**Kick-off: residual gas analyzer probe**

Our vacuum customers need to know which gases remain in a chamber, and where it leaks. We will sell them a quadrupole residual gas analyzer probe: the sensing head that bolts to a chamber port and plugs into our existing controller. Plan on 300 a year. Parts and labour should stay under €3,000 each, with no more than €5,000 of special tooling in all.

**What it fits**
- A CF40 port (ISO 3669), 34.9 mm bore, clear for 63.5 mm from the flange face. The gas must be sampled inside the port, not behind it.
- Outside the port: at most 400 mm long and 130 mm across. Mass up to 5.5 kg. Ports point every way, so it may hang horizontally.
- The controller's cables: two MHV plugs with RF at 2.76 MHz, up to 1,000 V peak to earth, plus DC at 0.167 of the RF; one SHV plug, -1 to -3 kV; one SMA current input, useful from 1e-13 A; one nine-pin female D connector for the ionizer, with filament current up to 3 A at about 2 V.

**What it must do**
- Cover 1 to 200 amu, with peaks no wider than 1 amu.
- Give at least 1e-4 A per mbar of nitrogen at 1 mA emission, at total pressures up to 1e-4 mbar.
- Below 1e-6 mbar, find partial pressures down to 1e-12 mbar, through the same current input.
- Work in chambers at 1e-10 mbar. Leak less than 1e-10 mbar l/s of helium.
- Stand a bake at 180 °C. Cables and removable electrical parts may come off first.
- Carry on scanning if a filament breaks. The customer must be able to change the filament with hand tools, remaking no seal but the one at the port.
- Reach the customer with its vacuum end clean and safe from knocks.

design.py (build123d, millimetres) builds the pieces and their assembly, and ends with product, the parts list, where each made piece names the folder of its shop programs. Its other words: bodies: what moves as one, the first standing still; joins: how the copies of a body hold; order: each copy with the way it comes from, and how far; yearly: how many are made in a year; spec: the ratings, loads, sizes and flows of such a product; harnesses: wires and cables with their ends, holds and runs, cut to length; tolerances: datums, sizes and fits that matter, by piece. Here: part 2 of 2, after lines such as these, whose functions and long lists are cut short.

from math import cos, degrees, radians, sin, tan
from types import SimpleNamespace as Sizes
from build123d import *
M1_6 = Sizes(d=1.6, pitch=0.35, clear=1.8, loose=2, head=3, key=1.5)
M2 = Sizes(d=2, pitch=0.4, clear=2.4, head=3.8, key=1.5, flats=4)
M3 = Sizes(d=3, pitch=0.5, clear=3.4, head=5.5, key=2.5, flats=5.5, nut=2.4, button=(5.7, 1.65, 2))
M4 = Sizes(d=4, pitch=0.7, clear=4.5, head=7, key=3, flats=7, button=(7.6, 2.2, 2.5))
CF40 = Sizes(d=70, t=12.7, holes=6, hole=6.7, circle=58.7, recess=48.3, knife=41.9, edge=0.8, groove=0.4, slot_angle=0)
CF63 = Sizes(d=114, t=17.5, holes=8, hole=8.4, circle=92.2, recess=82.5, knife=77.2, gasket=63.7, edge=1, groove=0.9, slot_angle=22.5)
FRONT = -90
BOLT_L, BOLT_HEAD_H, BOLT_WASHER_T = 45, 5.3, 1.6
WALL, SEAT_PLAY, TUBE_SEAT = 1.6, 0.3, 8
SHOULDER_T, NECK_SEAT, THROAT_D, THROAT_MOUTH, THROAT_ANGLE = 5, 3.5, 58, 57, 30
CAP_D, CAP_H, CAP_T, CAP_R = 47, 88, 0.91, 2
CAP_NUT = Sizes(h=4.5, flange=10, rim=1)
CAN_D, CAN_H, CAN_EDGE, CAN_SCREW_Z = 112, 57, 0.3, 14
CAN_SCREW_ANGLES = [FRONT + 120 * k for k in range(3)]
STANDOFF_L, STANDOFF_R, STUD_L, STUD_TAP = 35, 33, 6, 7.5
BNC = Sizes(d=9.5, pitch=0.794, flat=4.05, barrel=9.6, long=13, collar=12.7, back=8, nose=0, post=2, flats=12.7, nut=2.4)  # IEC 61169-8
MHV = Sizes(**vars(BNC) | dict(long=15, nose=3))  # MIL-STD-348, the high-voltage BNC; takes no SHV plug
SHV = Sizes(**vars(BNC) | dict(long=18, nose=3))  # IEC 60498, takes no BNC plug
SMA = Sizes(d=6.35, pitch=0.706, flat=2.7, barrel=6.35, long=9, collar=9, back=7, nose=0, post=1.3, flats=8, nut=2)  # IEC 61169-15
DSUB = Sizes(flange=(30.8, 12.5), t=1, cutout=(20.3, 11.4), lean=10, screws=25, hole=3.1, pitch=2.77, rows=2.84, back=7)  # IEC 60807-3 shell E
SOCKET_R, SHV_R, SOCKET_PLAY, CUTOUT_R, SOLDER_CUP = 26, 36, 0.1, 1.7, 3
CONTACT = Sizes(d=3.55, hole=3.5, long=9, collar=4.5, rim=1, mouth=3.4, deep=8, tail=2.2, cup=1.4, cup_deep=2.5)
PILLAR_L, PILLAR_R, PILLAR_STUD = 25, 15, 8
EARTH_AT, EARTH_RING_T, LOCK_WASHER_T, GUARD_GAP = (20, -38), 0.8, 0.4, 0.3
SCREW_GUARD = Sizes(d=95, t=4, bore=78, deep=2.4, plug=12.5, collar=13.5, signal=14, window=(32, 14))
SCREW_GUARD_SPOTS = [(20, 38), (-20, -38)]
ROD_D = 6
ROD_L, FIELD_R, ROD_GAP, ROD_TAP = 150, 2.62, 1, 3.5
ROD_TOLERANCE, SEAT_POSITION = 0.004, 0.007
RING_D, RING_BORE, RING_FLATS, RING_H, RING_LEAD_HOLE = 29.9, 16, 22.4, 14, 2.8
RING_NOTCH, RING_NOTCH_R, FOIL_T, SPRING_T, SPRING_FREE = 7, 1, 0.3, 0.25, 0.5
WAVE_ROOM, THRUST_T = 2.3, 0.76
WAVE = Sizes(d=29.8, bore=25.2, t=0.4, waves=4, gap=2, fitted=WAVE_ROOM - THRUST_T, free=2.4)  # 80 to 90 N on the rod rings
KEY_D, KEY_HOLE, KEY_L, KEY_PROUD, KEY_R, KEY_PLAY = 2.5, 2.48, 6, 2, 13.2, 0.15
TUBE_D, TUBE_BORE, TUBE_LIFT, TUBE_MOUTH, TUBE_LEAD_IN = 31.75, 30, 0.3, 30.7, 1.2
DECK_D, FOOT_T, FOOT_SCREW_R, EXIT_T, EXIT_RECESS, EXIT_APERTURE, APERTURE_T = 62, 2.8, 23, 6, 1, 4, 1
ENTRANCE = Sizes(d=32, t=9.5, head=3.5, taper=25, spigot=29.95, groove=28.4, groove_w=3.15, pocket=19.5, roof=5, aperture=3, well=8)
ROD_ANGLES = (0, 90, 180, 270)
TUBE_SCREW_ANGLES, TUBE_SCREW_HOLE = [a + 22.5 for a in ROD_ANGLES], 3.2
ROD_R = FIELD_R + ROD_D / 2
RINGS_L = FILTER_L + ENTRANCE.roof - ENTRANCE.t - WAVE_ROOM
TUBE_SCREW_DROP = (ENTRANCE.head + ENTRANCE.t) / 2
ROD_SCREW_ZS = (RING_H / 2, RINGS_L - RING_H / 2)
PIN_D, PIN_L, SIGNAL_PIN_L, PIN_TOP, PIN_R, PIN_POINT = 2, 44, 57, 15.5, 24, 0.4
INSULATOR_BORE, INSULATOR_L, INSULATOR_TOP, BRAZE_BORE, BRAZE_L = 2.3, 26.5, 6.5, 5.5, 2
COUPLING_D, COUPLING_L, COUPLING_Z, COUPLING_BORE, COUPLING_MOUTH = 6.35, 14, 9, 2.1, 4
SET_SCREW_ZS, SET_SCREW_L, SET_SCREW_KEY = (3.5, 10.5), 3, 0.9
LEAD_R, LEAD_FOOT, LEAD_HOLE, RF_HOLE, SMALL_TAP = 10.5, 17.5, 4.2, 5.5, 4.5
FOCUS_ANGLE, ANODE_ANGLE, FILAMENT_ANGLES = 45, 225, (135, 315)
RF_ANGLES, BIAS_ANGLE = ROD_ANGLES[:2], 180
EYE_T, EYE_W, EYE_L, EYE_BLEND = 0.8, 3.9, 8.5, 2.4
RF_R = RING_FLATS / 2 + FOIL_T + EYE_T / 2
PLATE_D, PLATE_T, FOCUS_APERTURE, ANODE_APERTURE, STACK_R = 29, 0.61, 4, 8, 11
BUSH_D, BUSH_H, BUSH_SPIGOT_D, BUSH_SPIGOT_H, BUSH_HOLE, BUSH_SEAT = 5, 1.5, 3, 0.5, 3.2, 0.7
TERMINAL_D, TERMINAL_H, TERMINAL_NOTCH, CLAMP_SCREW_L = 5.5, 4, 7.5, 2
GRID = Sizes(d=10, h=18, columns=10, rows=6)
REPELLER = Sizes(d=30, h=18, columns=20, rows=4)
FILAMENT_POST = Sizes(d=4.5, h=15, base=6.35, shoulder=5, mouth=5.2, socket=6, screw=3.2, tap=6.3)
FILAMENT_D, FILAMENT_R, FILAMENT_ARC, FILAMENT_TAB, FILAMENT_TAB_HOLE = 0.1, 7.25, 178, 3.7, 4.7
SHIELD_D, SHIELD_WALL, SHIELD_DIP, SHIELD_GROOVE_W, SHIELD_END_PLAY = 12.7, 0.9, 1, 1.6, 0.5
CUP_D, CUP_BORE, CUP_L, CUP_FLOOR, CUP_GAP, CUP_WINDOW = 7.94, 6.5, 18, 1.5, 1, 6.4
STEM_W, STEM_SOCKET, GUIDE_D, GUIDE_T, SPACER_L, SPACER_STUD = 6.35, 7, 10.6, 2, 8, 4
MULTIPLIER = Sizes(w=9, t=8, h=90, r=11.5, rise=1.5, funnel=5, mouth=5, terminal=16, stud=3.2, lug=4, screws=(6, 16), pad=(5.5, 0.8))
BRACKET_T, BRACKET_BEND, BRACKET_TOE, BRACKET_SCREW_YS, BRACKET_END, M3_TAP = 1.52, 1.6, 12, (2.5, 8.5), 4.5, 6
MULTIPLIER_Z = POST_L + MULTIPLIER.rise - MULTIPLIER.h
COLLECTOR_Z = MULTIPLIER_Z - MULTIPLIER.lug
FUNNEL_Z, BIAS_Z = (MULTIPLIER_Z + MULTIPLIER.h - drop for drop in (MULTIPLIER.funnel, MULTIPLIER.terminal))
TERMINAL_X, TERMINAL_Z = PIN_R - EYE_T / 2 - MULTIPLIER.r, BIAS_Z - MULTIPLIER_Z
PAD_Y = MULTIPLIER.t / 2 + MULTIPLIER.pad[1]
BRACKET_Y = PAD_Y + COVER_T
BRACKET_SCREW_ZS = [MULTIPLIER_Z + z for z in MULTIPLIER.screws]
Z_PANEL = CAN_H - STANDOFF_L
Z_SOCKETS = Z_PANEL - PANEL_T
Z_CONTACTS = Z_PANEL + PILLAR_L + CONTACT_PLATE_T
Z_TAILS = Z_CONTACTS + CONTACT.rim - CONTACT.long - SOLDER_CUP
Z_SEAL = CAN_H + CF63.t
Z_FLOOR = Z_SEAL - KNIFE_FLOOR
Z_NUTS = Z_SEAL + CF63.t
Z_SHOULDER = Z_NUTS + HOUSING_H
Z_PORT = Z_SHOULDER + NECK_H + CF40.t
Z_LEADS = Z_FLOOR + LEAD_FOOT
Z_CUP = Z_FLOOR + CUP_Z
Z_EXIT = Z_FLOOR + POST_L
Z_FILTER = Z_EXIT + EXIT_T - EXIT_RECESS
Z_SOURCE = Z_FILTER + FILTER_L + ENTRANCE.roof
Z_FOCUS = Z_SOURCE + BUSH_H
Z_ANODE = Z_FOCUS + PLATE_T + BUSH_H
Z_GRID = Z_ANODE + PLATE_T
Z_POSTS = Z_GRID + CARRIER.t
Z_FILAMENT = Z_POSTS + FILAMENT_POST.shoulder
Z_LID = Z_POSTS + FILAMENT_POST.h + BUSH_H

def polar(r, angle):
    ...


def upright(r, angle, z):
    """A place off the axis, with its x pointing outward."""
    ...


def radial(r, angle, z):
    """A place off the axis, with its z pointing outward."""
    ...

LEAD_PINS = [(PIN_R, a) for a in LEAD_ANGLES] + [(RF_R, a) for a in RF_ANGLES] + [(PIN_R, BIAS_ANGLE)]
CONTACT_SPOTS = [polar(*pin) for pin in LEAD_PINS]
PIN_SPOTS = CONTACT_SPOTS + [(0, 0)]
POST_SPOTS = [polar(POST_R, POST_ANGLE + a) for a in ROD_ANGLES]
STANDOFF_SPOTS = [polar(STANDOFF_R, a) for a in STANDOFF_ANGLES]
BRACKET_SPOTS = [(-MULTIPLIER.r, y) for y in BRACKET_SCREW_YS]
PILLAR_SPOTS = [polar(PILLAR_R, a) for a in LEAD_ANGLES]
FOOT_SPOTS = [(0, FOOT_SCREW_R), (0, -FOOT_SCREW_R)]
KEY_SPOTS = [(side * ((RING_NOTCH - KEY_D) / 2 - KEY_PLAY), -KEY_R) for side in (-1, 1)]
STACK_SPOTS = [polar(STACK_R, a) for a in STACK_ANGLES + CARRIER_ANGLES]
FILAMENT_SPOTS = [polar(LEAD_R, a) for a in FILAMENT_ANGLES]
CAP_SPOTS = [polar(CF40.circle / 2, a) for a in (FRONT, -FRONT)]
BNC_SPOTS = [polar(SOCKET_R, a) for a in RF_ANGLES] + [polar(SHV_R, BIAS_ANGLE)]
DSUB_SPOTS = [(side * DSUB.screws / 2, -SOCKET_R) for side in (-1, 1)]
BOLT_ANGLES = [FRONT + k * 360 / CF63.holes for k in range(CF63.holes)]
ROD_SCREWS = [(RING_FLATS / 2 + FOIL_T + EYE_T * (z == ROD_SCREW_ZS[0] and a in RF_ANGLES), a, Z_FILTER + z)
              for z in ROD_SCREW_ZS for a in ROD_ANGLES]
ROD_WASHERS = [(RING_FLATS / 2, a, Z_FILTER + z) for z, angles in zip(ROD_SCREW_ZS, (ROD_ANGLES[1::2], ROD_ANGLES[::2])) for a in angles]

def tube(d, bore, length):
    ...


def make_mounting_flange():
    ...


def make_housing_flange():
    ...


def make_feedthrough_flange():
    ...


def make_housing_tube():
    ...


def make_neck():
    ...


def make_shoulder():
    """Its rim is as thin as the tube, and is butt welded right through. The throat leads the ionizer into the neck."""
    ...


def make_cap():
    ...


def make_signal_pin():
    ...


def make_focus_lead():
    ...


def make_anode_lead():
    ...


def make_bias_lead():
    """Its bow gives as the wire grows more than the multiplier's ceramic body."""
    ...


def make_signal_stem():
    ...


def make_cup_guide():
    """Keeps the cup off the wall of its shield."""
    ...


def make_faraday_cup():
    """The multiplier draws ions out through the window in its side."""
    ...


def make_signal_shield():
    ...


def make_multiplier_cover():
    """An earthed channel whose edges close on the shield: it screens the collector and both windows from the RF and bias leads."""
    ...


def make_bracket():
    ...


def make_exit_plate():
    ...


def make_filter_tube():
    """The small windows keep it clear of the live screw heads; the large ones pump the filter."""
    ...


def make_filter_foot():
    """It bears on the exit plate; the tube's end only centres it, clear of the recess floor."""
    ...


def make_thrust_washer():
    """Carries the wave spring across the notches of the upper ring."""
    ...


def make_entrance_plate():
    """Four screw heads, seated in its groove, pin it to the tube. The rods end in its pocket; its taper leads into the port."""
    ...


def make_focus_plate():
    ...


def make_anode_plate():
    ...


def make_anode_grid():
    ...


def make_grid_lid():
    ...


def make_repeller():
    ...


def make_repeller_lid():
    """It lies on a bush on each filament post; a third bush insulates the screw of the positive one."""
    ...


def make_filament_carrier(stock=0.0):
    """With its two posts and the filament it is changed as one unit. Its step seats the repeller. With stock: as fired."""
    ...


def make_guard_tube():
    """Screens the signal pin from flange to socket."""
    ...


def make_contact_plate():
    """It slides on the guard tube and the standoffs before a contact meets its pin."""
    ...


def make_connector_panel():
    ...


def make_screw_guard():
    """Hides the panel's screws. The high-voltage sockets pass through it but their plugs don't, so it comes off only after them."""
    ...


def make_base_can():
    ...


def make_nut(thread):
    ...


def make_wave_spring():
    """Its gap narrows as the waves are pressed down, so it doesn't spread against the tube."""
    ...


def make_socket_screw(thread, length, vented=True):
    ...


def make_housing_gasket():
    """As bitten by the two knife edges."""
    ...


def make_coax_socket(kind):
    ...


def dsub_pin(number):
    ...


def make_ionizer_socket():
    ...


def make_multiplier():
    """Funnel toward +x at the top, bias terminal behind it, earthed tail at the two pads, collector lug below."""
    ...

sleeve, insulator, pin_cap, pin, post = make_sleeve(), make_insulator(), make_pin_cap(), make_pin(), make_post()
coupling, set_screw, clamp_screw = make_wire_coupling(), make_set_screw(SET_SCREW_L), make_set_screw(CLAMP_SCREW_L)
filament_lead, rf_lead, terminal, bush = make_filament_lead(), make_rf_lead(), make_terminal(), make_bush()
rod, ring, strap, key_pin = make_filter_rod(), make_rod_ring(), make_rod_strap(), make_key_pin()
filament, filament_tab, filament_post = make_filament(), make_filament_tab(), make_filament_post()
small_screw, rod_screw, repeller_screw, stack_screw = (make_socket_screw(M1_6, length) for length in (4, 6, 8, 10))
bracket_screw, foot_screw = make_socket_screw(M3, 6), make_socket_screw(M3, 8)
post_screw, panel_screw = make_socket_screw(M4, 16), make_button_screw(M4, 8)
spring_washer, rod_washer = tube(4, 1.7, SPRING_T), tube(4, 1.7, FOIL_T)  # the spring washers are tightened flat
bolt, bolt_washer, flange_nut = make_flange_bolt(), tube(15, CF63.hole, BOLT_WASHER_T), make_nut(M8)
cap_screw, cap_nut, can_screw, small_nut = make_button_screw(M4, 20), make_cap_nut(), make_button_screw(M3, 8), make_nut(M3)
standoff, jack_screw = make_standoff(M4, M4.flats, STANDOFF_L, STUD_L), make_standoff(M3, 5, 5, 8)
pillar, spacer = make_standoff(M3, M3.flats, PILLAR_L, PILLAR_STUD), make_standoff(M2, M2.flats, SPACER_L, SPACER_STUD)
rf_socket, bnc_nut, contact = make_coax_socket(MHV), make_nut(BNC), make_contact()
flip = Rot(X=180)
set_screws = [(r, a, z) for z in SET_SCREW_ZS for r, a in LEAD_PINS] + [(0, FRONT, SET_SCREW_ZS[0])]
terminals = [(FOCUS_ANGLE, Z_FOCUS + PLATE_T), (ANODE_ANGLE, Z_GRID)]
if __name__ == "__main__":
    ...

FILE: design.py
    clamps = [(a, z + TERMINAL_H / 2) for a, z in terminals] + [(a, Z_POSTS + FILAMENT_POST.screw) for a in FILAMENT_ANGLES]
    bushes = [(STACK_SPOTS, Z_SOURCE), (STACK_SPOTS, Z_FOCUS + PLATE_T), (STACK_SPOTS[:2], Z_GRID),
              (FILAMENT_SPOTS, Z_LID - BUSH_H), (FILAMENT_SPOTS[:1], Z_LID + PLATE_T)]
    lid_screws = list(zip(FILAMENT_SPOTS, (Z_LID + PLATE_T + BUSH_H, Z_LID + PLATE_T)))

    assembly = Compound(children=[
        Pos(Z=Z_SEAL) * make_feedthrough_flange(),  # Feedthrough flange-1
        *[Pos(*spot, Z_FLOOR) * sleeve for spot in PIN_SPOTS],  # Sleeve
        *[Pos(*spot, Z_FLOOR + INSULATOR_TOP - INSULATOR_L) * insulator for spot in PIN_SPOTS],  # Insulator
        *[Pos(*spot, Z_FLOOR + INSULATOR_TOP) * pin_cap for spot in PIN_SPOTS],  # Pin cap
        *[Pos(*spot, Z_FLOOR + PIN_TOP - PIN_L) * pin for spot in CONTACT_SPOTS],  # Pin
        Pos(Z=Z_FLOOR + PIN_TOP - SIGNAL_PIN_L) * make_signal_pin(),  # Signal pin-1
        *[upright(r, a, Z_FLOOR + COUPLING_Z) * coupling for r, a in LEAD_PINS],  # Wire coupling
        *[radial(r + PIN_D / 2 + SET_SCREW_L, a, Z_FLOOR + COUPLING_Z + z) * set_screw for r, a, z in set_screws],  # Set screw
        upright(PIN_R, FOCUS_ANGLE, Z_LEADS) * make_focus_lead(),  # Focus lead-1
        upright(PIN_R, ANODE_ANGLE, Z_LEADS) * make_anode_lead(),  # Anode lead-1
        *[upright(PIN_R, a, Z_LEADS) * filament_lead for a in FILAMENT_ANGLES],  # Filament lead
        *[upright(RF_R, a, Z_LEADS) * rf_lead for a in RF_ANGLES],  # RF lead
        upright(PIN_R, BIAS_ANGLE, Z_LEADS) * make_bias_lead(),  # Bias lead-1

        Pos(Z=Z_FLOOR + COUPLING_Z) * make_signal_stem(),  # Signal stem-1
        Pos(Z=Z_CUP - GUIDE_T) * make_cup_guide(),  # Cup guide-1
        Pos(Z=Z_CUP) * make_faraday_cup(),  # Faraday cup-1
        Pos(Z=Z_CUP + CUP_FLOOR + SPRING_T) * rod_screw,  # Cup screw-1
        Pos(Z=Z_FLOOR - SHIELD_DIP) * make_signal_shield(),  # Signal shield-1
        Pos(-MULTIPLIER.r, 0, Z_FLOOR) * make_bracket(),  # Bracket-1
        Pos(-MULTIPLIER.r, 0, Z_FLOOR + MULTIPLIER_Z) * make_multiplier(),  # Multiplier-1
        Pos(Z=Z_FLOOR) * make_multiplier_cover(),  # Multiplier cover-1
        *[Pos(*spot, Z_FLOOR + BRACKET_T) * bracket_screw for spot in BRACKET_SPOTS],  # Bracket screw
        *[Pos(X=-MULTIPLIER.r) * radial(BRACKET_Y + BRACKET_T, FRONT, Z_FLOOR + z) * bracket_screw for z in BRACKET_SCREW_ZS],  # Bracket screw
        radial(STEM_W / 2, BIAS_ANGLE, Z_FLOOR + COLLECTOR_Z) * flip * spacer,  # Spacer-1
        radial(STEM_W / 2 + SPACER_L + PLATE_T, BIAS_ANGLE, Z_FLOOR + COLLECTOR_Z) * make_socket_screw(M2, 4),  # Spacer screw-1
        radial(PIN_R + EYE_T / 2, BIAS_ANGLE, Z_FLOOR + BIAS_Z) * small_screw,  # Terminal screw-1
        *[Pos(*spot, Z_FLOOR) * post for spot in POST_SPOTS],  # Post

        Pos(Z=Z_EXIT) * make_exit_plate(),  # Exit plate-1
        *[Pos(*spot, Z_FILTER + KEY_PROUD - KEY_L) * key_pin for spot in KEY_SPOTS],  # Key pin
        *[upright(ROD_R, a, Z_FILTER + ROD_GAP) * rod for a in ROD_ANGLES],  # Filter rod
        *[Pos(Z=Z_FILTER + z - RING_H / 2) * ring for z in ROD_SCREW_ZS],  # Rod ring
        Pos(Z=Z_FILTER + RING_H) * strap,  # Rod strap-1
        upright(0, ROD_ANGLES[1], Z_FILTER + RINGS_L - RING_H) * flip * strap,  # Rod strap-2
        *[radial(*place) * rod_washer for place in ROD_WASHERS],  # Rod washer
        *[radial(*place) * spring_washer for place in ROD_SCREWS],  # Spring washer
        *[radial(r + SPRING_T, a, z) * rod_screw for r, a, z in ROD_SCREWS],  # Rod screw
        Pos(Z=Z_FILTER + RINGS_L) * make_thrust_washer(),  # Thrust washer-1
        Pos(Z=Z_FILTER + RINGS_L + THRUST_T) * make_wave_spring(),  # Wave spring-1
        Pos(Z=Z_FILTER + TUBE_LIFT) * make_filter_tube(),  # Filter tube-1
        Pos(Z=Z_EXIT + EXIT_T) * make_filter_foot(),  # Filter foot-1
        *[Pos(*spot, Z_EXIT + EXIT_T + FOOT_T) * foot_screw for spot in FOOT_SPOTS],  # Foot screw
        *[Pos(*spot, Z_EXIT + EXIT_T + FOOT_T) * post_screw for spot in POST_SPOTS],  # Post screw
        Pos(Z=Z_SOURCE) * make_entrance_plate(),  # Entrance plate-1
        *[radial(ENTRANCE.groove / 2, a, Z_SOURCE - TUBE_SCREW_DROP) * small_screw for a in TUBE_SCREW_ANGLES],  # Tube screw

        *[Pos(*spot, z) * bush for spots, z in bushes for spot in spots],  # Bush
        *[Pos(*spot, Z_GRID + BUSH_H) * spring_washer for spot in STACK_SPOTS],  # Spring washer
        *[Pos(*spot, z) * spring_washer for spot, z in lid_screws],  # Spring washer
        Pos(Z=Z_CUP + CUP_FLOOR) * spring_washer,  # Spring washer-15
        *[Pos(*spot, Z_GRID + BUSH_H + SPRING_T) * stack_screw for spot in STACK_SPOTS],  # Stack screw
        Pos(Z=Z_FOCUS) * make_focus_plate(),  # Focus plate-1
        Pos(Z=Z_ANODE) * make_anode_plate(),  # Anode plate-1
        *[upright(LEAD_R, a, z) * terminal for a, z in terminals],  # Terminal
        *[radial(LEAD_R + PIN_D / 2 + CLAMP_SCREW_L, a, z) * clamp_screw for a, z in clamps],  # Clamp screw
        Pos(Z=Z_GRID) * make_anode_grid(),  # Anode grid-1
        Pos(Z=Z_GRID + GRID.h) * make_grid_lid(),  # Grid lid-1
        Pos(Z=Z_GRID) * make_filament_carrier(),  # Filament carrier-1
        *[upright(LEAD_R, a, Z_POSTS) * filament_post for a in FILAMENT_ANGLES],  # Filament post
        *[upright(LEAD_R, a, Z_FILAMENT) * filament_tab for a in FILAMENT_ANGLES],  # Filament tab
        *[upright(0, a + 90 - FILAMENT_ARC / 2, Z_FILAMENT + FOIL_T + FILAMENT_D / 2) * filament for a in FILAMENT_ANGLES],  # Filament
        Pos(Z=Z_LID - REPELLER.h) * make_repeller(),  # Repeller-1
        Pos(Z=Z_LID) * make_repeller_lid(),  # Repeller lid-1
        *[Pos(*spot, z + SPRING_T) * repeller_screw for spot, z in lid_screws],  # Repeller screw

        Pos(Z=Z_SEAL) * make_housing_gasket(),  # Housing gasket-1
        upright(0, 2 * CF63.slot_angle, Z_SEAL) * flip * make_housing_flange(),  # Housing flange-1
        Pos(Z=Z_NUTS - TUBE_SEAT) * make_housing_tube(),  # Housing tube-1
        Pos(Z=Z_SHOULDER) * make_shoulder(),  # Shoulder-1
        Pos(Z=Z_SHOULDER - NECK_SEAT) * make_neck(),  # Neck-1
        Pos(Z=Z_PORT) * make_mounting_flange(),  # Mounting flange-1
        *[upright(CF63.circle / 2, a, CAN_H) * flip * bolt_washer for a in BOLT_ANGLES],  # Bolt washer
        *[upright(CF63.circle / 2, a, CAN_H - BOLT_WASHER_T) * flip * bolt for a in BOLT_ANGLES],  # Flange bolt
        *[upright(CF63.circle / 2, a, Z_NUTS) * Rot(Z=30) * flange_nut for a in BOLT_ANGLES],  # Flange nut
        Pos(Z=Z_PORT) * make_cap(),  # Cap-1
        *[Pos(*spot, Z_PORT + CAP_T) * cap_screw for spot in CAP_SPOTS],  # Cap screw
        *[Pos(*spot, Z_PORT - CF40.t) * flip * cap_nut for spot in CAP_SPOTS],  # Cap nut

        *[Pos(*spot, CAN_H) * standoff for spot in STANDOFF_SPOTS],  # Standoff
        Pos(Z=Z_PANEL + GUARD_GAP) * make_guard_tube(),  # Guard tube-1
        Pos(*EARTH_AT, Z_PANEL + EARTH_RING_T) * tube(6, 3.2, LOCK_WASHER_T),  # Lock washer-1
        Pos(*EARTH_AT, Z_PANEL + EARTH_RING_T + LOCK_WASHER_T) * make_socket_screw(M3, 6, False),  # Earth screw-1
        Pos(Z=Z_PANEL) * make_connector_panel(),  # Connector panel-1
        *[Pos(*spot, Z_SOCKETS) * flip * panel_screw for spot in STANDOFF_SPOTS],  # Panel screw
        *[Pos(*spot, Z_SOCKETS) * rf_socket for spot in BNC_SPOTS[:2]],  # RF socket
        Pos(*BNC_SPOTS[2], Z_SOCKETS) * make_coax_socket(SHV),  # Bias socket-1
        *[Pos(*spot, Z_PANEL) * bnc_nut for spot in BNC_SPOTS],  # BNC nut
        Pos(Z=Z_SOCKETS) * make_coax_socket(SMA),  # Signal socket-1
        Pos(Z=Z_PANEL) * make_nut(SMA),  # SMA nut-1
        Pos(0, -SOCKET_R, Z_SOCKETS) * make_ionizer_socket(),  # Ionizer socket-1
        *[Pos(*spot, Z_SOCKETS - DSUB.t) * jack_screw for spot in DSUB_SPOTS],  # Jack screw
        *[Pos(*spot, Z_PANEL) * Rot(Z=30) * small_nut for spot in DSUB_SPOTS],  # Small nut
        *[Pos(*spot, Z_PANEL + PILLAR_L) * pillar for spot in PILLAR_SPOTS],  # Pillar
        *[Pos(*spot, Z_SOCKETS) * flip * can_screw for spot in PILLAR_SPOTS],  # Pillar screw
        Pos(Z=Z_PANEL + PILLAR_L) * make_contact_plate(),  # Contact plate-1
        *[Pos(*spot, Z_CONTACTS) * small_nut for spot in PILLAR_SPOTS],  # Small nut
        *[Pos(*spot, Z_TAILS) * contact for spot in CONTACT_SPOTS],  # Contact
        Pos(Z=Z_SOCKETS + SMA.back + SOLDER_CUP - CONTACT.cup_deep) * contact,  # Contact-8
        Pos(Z=0) * make_base_can(),  # Base can-1
        *[radial(CAN_D / 2, a, CAN_SCREW_Z) * can_screw for a in CAN_SCREW_ANGLES],  # Can screw
        Pos(Z=Z_SOCKETS) * make_screw_guard(),  # Screw guard-1
        *[Pos(*spot, Z_SOCKETS - SCREW_GUARD.t) * flip * can_screw for spot in SCREW_GUARD_SPOTS],  # Guard screw
    ])


STEEL, KOVAR, ALUMINA = "stainless steel 304L", "nickel alloy Kovar", "ceramic Al2O3"
ABOVE, BELOW = [0, 0, 1], [0, 0, -1]


def made(material, finish, *names):
    return {name: {"folder": name.lower().replace(" ", "_"), "material": material, "finish": finish} for name in names}


def bought(name, material="stainless steel 304", finish="stainless steel", **more):
    return {"bought": name, "material": material, "finish": finish, **more}


def listed_thread(size, male, start, end):
    return {"male": male, "d": size.d, "pitch": size.pitch, "from": start, "to": end}


def thread_along_z(size, male, start, end):
    return listed_thread(size, male, [0, 0, start], [0, 0, end])


def hexagon_spacer(size, length, stud):
    return bought(f"hexagon spacer M{size.d} x {length}, male and female",
                  threads=[thread_along_z(size, True, 0, stud), thread_along_z(size, False, -length, 2 * size.d - length)])


def copies(name, last, first=1):
    return [f"{name}-{k}" for k in range(first, last + 1)]


def put(names, way=ABOVE, travel=30):
    """A step of assembly; way is a vector, or the angle round the axis that the piece comes from."""
    return {"put": [names] if isinstance(names, str) else names, "from": way if isinstance(way, list) else [*polar(1, way), 0], "travel": travel}


def from_sides(name, angles, travel, first=1):
    return [put(f"{name}-{k}", a, travel) for k, a in enumerate(angles, first)]


def contact_end(k):
    return {"on": f"Contact-{k}", "by": "solder", "at": [*CONTACT_SPOTS[k - 1], Z_TAILS], "out": BELOW}


def contact_side(k):
    """The wire is wrapped round the contact's tail, and leaves it outward."""
    r, a = LEAD_PINS[k - 1]
    return {**contact_end(k), "at": [*polar(r + CONTACT.tail / 2, a), Z_TAILS + SOLDER_CUP / 2], "out": [*polar(1, a), 0]}


def coax_end(copy, kind, spot):
    return {"on": copy, "by": "solder", "at": [*spot, Z_SOCKETS + kind.back + kind.nose + SOLDER_CUP], "out": ABOVE}


def dsub_end(number):
    x, y = dsub_pin(number)
    return {"on": "Ionizer socket-1", "by": "solder", "at": [x, y - SOCKET_R, Z_SOCKETS + DSUB.back], "out": ABOVE}


def link(net, socket, terminal, length, wire, amps, via=()):
    """One wire in the base, soldered on the bench before the base is plugged on."""
    return {"name": net, "after": "Small nut-6", "ends": {"socket": socket, "terminal": terminal},
            "runs": [["socket", length, *via, "terminal"]], "wires": [[net, "socket.1", "terminal.1", wire, amps]]}


def vacuum_screw(size):
    return bought(f"ISO4762 {size} vented, silver-plated")


PIN_COPIES = copies("Pin", 7) + ["Signal pin-1"]
PIN_ANGLES = [a for _, a in LEAD_PINS]

product = {
    "name": "Quadrupole residual gas analyzer probe",
    "yearly": 300,
    "pieces": {
        **made(STEEL, "stainless steel", "Feedthrough flange", "Housing flange", "Mounting flange", "Base can", "Guard tube",
               "Wire coupling", "Focus lead", "Anode lead", "RF lead", "Bias lead", "Signal stem", "Faraday cup", "Signal shield",
               "Multiplier cover", "Bracket", "Post", "Exit plate", "Filter rod", "Rod strap", "Thrust washer", "Filter tube", "Filter foot",
               "Entrance plate", "Focus plate", "Anode plate", "Terminal", "Anode grid", "Grid lid", "Repeller", "Repeller lid"),
        **made(STEEL, "#a89878 stainless steel", "Housing tube", "Shoulder", "Neck"),  # straw tint from baking
        **made(KOVAR, "steel", "Sleeve", "Pin cap", "Filament post", "Filament tab"),
        **made(KOVAR, "nickel", "Pin", "Signal pin"),
        **made(ALUMINA, "white ceramic", "Insulator", "Rod ring", "Bush", "Cup guide", "Filament carrier"),
        **made("tungsten", "steel", "Filament"),
        **made("copper OFHC", "copper", "Filament lead"),
        **made("PEEK", "beige plastic", "Contact plate"),
        **made("aluminium 3003-H14", "polished aluminium", "Cap"),
        **made("aluminium 6061-T6", "aluminium", "Connector panel", "Screw guard"),
        "Housing gasket": bought("CF63 copper gasket", "copper OFHC", "copper"),
        "Multiplier": bought("channel electron multiplier 3 kV 0.1 W, lead glass in a ceramic body 9 x 8 x 90", ALUMINA, "white ceramic", grams=22,
                             threads=[listed_thread(M1_6, False, [-TERMINAL_X, 0, TERMINAL_Z], [SMALL_TAP - TERMINAL_X, 0, TERMINAL_Z]),
                                      *[listed_thread(M3, False, [0, -PAD_Y, z], [0, M3_TAP - PAD_Y, z]) for z in MULTIPLIER.screws]]),
        "RF socket": bought("MHV bulkhead socket 1.5 kV, PTFE insert", "brass C360", "nickel", grams=10, threads=[thread_along_z(MHV, True, 0, MHV.back)]),
        "Bias socket": bought("SHV bulkhead socket 5 kV, PTFE insert", "brass C360", "nickel", grams=12, threads=[thread_along_z(SHV, True, 0, SHV.back)]),
        "Signal socket": bought("SMA bulkhead socket, PTFE insert", "brass C360", "gold", grams=3, threads=[thread_along_z(SMA, True, 0, SMA.back)]),
        "BNC nut": bought("panel nut 3/8-32", "brass C360", "nickel", threads=[thread_along_z(BNC, False, 0, BNC.nut)]),
        "SMA nut": bought("panel nut 1/4-36", "brass C360", "gold", threads=[thread_along_z(SMA, False, 0, SMA.nut)]),
        "Ionizer socket": bought("D-sub 9 male panel connector, solder cups, 5 A, PEEK insert", "steel DC01", "nickel", grams=7),
        "Jack screw": bought("D-sub jack screw M3", threads=[thread_along_z(M3, True, 0, 8)]),
        "Contact": bought("press-in socket contact for 2 mm pin, spring basket, solder cup, 10 A", "beryllium copper", "gold"),
        "Standoff": hexagon_spacer(M4, STANDOFF_L, STUD_L),
        "Pillar": hexagon_spacer(M3, PILLAR_L, PILLAR_STUD),
        "Spacer": hexagon_spacer(M2, SPACER_L, SPACER_STUD),
        "Wave spring": bought(f"wave spring washer {WAVE.bore} x {WAVE.d} x {WAVE.t}, gap type, {WAVE.free} high when free", "stainless spring steel 301"),
        "Spring washer": bought(f"curved spring washer 1.7 x 4 x {SPRING_T}, {SPRING_FREE} high when free", "stainless spring steel 301"),
        "Rod washer": bought("plain washer 1.7 x 4 x 0.3"),
        "Lock washer": bought(f"curved spring washer 3.2 x 6 x {LOCK_WASHER_T}, 0.8 high when free", "stainless spring steel 301"),
        "Key pin": bought("ISO2338 2.5x6"),
        "Set screw": bought("ISO4026 M2x3 silver-plated"),
        "Clamp screw": bought("ISO4026 M2x2 silver-plated"),
        "Terminal screw": vacuum_screw("M1.6x4"),
        "Tube screw": vacuum_screw("M1.6x4"),
        "Rod screw": vacuum_screw("M1.6x6"),
        "Cup screw": vacuum_screw("M1.6x6"),
        "Repeller screw": vacuum_screw("M1.6x8"),
        "Stack screw": vacuum_screw("M1.6x10"),
        "Spacer screw": vacuum_screw("M2x4"),
        "Bracket screw": vacuum_screw("M3x6"),
        "Foot screw": vacuum_screw("M3x8"),
        "Post screw": vacuum_screw("M4x16"),
        "Earth screw": bought("ISO4762 M3x6"),
        "Panel screw": bought("ISO7380 M4x8"),
        "Guard screw": bought("ISO7380 M3x8"),
        "Cap screw": bought("ISO7380 M4x20"),
        "Cap nut": bought("hexagon flange nut M4, DIN 6923", threads=[thread_along_z(M4, False, 0, CAP_NUT.h)]),
        "Can screw": bought("ISO7380 M3x8"),
        "Pillar screw": bought("ISO7380 M3x8"),
        "Small nut": bought("ISO4032 M3"),
        "Flange bolt": bought("ISO4017 M8x45 silver-plated"),  # turned by its head, on the washer, while the base is off
        "Bolt washer": bought("small washer 8.4 x 15 x 1.6, ISO 7092"),
        "Flange nut": bought("ISO4032 M8"),
    },
    "bodies": {"probe": []},  # nothing moves in use; the cap is unscrewed and set aside first
    "joins": [
        # TIG welds of the housing
        ["Mounting flange-1", "Neck-1", "weld"], ["Neck-1", "Shoulder-1", "weld"],
        ["Shoulder-1", "Housing tube-1", "weld"], ["Housing tube-1", "Housing flange-1", "weld"],
        # Laser welds, in jigs; shield and guard tube are only stitched, which leaves their grooves vented
        ["Filter tube-1", "Filter foot-1", "weld"],
        ["Signal shield-1", "Feedthrough flange-1", "weld"], ["Guard tube-1", "Feedthrough flange-1", "weld"],
        # Feedthroughs: furnace brazed, then laser welded on the vacuum side
        *[[f"{metal}-{k}", f"Insulator-{k}", "braze"] for k in range(1, 9) for metal in ("Pin cap", "Sleeve")],
        *[[name, f"Pin cap-{k}", "braze"] for k, name in enumerate(PIN_COPIES, 1)],
        *[[name, "Feedthrough flange-1", "weld"] for name in copies("Sleeve", 8)],
        # Ionizer: laser spot welds, and the furnace braze of the filament's posts
        ["Anode grid-1", "Anode plate-1", "weld"], ["Anode grid-1", "Grid lid-1", "weld"], ["Repeller-1", "Repeller lid-1", "weld"],
        ["Terminal-1", "Focus plate-1", "weld"], ["Terminal-2", "Anode plate-1", "weld"],
        *[[name, "Filament carrier-1", "braze"] for name in copies("Filament post", 2)],
        *[[f"Filament tab-{k}", f"Filament post-{k}", "weld"] for k in (1, 2)],
        *[[half, tab, "weld"] for half in copies("Filament", 2) for tab in copies("Filament tab", 2)],
        *[[name, "Exit plate-1", "press"] for name in copies("Key pin", 2)],
        *[[name, "Contact plate-1", "press"] for name in copies("Contact", 7)], ["Contact-8", "Signal socket-1", "solder"],
        # Laser tacks, so that the can never comes off without the panel
        *[[name, "Base can-1", "weld"] for name in copies("Can screw", 3)],
    ],
    "harnesses": [
        link("Focus", dsub_end(4), contact_end(1), 62, "AWG24 blue PTFE", 0.01, [[9, -19, 30], [17, -12, 29], [17, 8, 30]]),
        link("Anode", dsub_end(1), contact_end(2), 22, "AWG24 yellow PTFE", 0.01),
        link("Filament+", dsub_end(2), contact_end(3), 62, "AWG22 red PTFE", 3, [[-9, -19, 30], [-17, -12, 29], [-17, 8, 30]]),
        link("Filament-", dsub_end(5), contact_end(4), 22, "AWG22 black PTFE", 3),
        # The ring goes under the lock washer when the earth screw is fitted
        link("Earth", dsub_end(3), {"on": "Earth screw-1", "by": "ring M3", "at": [*EARTH_AT, Z_PANEL], "out": [-1, 0, 0], "row": ABOVE}, 28, "AWG22 green-yellow PTFE", 0.1),
        link("RF+", coax_end("RF socket-1", MHV, BNC_SPOTS[0]), contact_side(5), 17, "AWG20 white PTFE 2500 V", 0.5),
        link("RF-", coax_end("RF socket-2", MHV, BNC_SPOTS[1]), contact_side(6), 17, "AWG20 grey PTFE 2500 V", 0.5),
        link("Bias", coax_end("Bias socket-1", SHV, BNC_SPOTS[2]), contact_side(7), 15, "AWG22 orange silicone 5 kV", 0.001),
    ],
    "order": [
        *[{"group": f"feedthrough {k}", "steps": [{"put": [f"Sleeve-{k}"]}, put(f"Insulator-{k}"), put(f"Pin cap-{k}"), put(name, travel=60)]}
          for k, name in enumerate(PIN_COPIES, 1)],
        {"group": "housing", "steps": [{"put": ["Neck-1"]}, put("Shoulder-1", BELOW), put("Mounting flange-1"),
                                       put("Housing tube-1", BELOW), put("Housing flange-1", BELOW)]},
        {"group": "cup", "steps": [{"put": ["Signal stem-1"]}, put("Cup guide-1"), put("Faraday cup-1"), put("Spring washer-15"), put("Cup screw-1")]},
        {"group": "filter tube", "steps": [{"put": ["Filter tube-1"]}, put("Filter foot-1", BELOW), put("Entrance plate-1"),
                                           *from_sides("Tube screw", TUBE_SCREW_ANGLES, 10)]},
        {"group": "focus", "steps": [{"put": ["Focus plate-1"]}, put("Terminal-1")]},
        {"group": "anode", "steps": [{"put": ["Anode plate-1"]}, put("Terminal-2"), put("Anode grid-1"), put("Grid lid-1")]},
        {"group": "repeller", "steps": [{"put": ["Repeller-1"]}, put("Repeller lid-1")]},
        {"group": "filament", "steps": [{"put": ["Filament carrier-1"]}, put(copies("Filament post", 2)), put(copies("Filament tab", 2)),
                                        put("Filament-1"), put("Filament-2")]},
        {"group": "filter", "steps": [
            {"put": ["Rod ring-1"]}, put(copies("Filter rod", 4)), put("Rod strap-1", travel=160), put("Rod ring-2"),
            {"put": ["Rod strap-2"], "path": [[0, 0, -15], [30, 0, 0]]},
            *[put(f"Rod washer-{k}", a, 10) for k, (_, a, _) in enumerate(ROD_WASHERS, 1)],
            *[put(f"RF lead-{k}", a, 10) for k, a in enumerate(RF_ANGLES, 1)],
            *[put(f"{name}-{k}", a, 10) for k, (_, a, _) in enumerate(ROD_SCREWS, 1) for name in ("Spring washer", "Rod screw")]]},
        {"group": "analyzer", "steps": [
            {"put": ["Exit plate-1"]}, put(copies("Key pin", 2)), put("@filter", travel=140),
            *[put(name, BELOW, 190) for name in ["Focus lead-1", "Anode lead-1"] + copies("Filament lead", 2)],
            put("Thrust washer-1"), put("Wave spring-1"), put("@filter tube", travel=190), put(copies("Foot screw", 2)),
            put(copies("Bush", 4)), put("@focus"), put(copies("Bush", 8, 5)), put("@anode"), put(copies("Bush", 10, 9)),
            put(copies("Spring washer", 10, 9)), put(copies("Stack screw", 2)), *from_sides("Clamp screw", (FOCUS_ANGLE, ANODE_ANGLE), 5)]},
        {"group": "contacts", "steps": [{"put": ["Contact plate-1"]}, put(copies("Contact", 7))]},
        {"group": "panel", "steps": [
            {"put": ["Connector panel-1"]}, put(copies("RF socket", 2) + ["Bias socket-1", "Signal socket-1", "Ionizer socket-1"], BELOW),
            put(copies("Jack screw", 2), BELOW), put(copies("BNC nut", 3) + ["SMA nut-1", "Lock washer-1"] + copies("Small nut", 2)),
            put(["Contact-8", "Earth screw-1"]), put(copies("Pillar", 4)), put(copies("Pillar screw", 4), BELOW),
            put("@contacts"), put(copies("Small nut", 6, 3)),
            put("Base can-1", BELOW, 70), *from_sides("Can screw", CAN_SCREW_ANGLES, 30)]},

        {"put": ["Feedthrough flange-1"]}, put("Guard tube-1", BELOW),
        *[put(f"@feedthrough {k}", travel=50) for k in range(8, 0, -1)], put("Signal shield-1"),
        put("Bracket-1"), put(copies("Bracket screw", 2)), put("@cup", travel=140), put("Spacer-1", BIAS_ANGLE), put("Set screw-15", FRONT, 8),
        put(copies("Wire coupling", 7)), *from_sides("Set screw", PIN_ANGLES, 4), put(copies("Post", 4)),
        put("Multiplier-1", BIAS_ANGLE), put("Spacer screw-1", BIAS_ANGLE), put("Multiplier cover-1", BIAS_ANGLE),
        put(copies("Bracket screw", 4, 3), FRONT), {"put": ["Bias lead-1"], "path": [[0, 0, 5.7], [-20, 0, 0]]}, put("Terminal screw-1", BIAS_ANGLE),
        put("@analyzer", travel=140), put(copies("Post screw", 4)), *from_sides("Set screw", PIN_ANGLES, 4, 8),
        put("Housing gasket-1", travel=340), put("@housing", travel=340),
        put(copies("Bolt washer", 8), BELOW), put(copies("Flange bolt", 8), BELOW, 50), put(copies("Flange nut", 8)),
        put("@filament"), put(copies("Spring washer", 12, 11)), put(copies("Stack screw", 4, 3)), *from_sides("Clamp screw", FILAMENT_ANGLES, 5, 3),
        put(copies("Bush", 12, 11)), put("@repeller"), put("Bush-13"), put(copies("Spring washer", 14, 13)), put(copies("Repeller screw", 2)),
        put(copies("Standoff", 4), BELOW), put("@panel", BELOW, 40), put(copies("Panel screw", 4), BELOW),
        put("Screw guard-1", BELOW), put(copies("Guard screw", 2), BELOW),
        put("Cap-1", travel=60), put(copies("Cap screw", 2)), put(copies("Cap nut", 2), BELOW, 10),
    ],
    "tolerances": {  # rods and seats set the field radius, and with it the width of a peak
        "Filter rod": {"features": [{"at": [0, 0, ROD_L / 2], "d": ROD_D, "size": [-ROD_TOLERANCE, 0]}]},
        "Rod ring": {"features": [{"at": [*polar(ROD_R, a), RING_H / 4], "d": ROD_D, "size": [0, ROD_TOLERANCE], "position": SEAT_POSITION}
                                  for a in ROD_ANGLES]},
    },
    "spec": {
        "size": [CF63.d, CF63.d, Z_PORT + CAP_H],
        "mates": [["Mounting flange-1", "CF40 flange", [0, 0, Z_PORT], ABOVE], ["Housing flange-1", "CF63 flange", [0, 0, Z_SEAL], BELOW],
                  ["Feedthrough flange-1", "CF63 flange", [0, 0, Z_SEAL], ABOVE], ["Housing gasket-1", "CF63 gasket"]],
        "vacuum": ["Mounting flange-1", "Neck-1", "Shoulder-1", "Housing tube-1", "Housing flange-1", "Feedthrough flange-1"],
        "mbar": 1e-10, "bake_c": 200, "range_c": [5, 70], "watts": 6, "grams": 5060,  # baked with cap and base off
    },
}
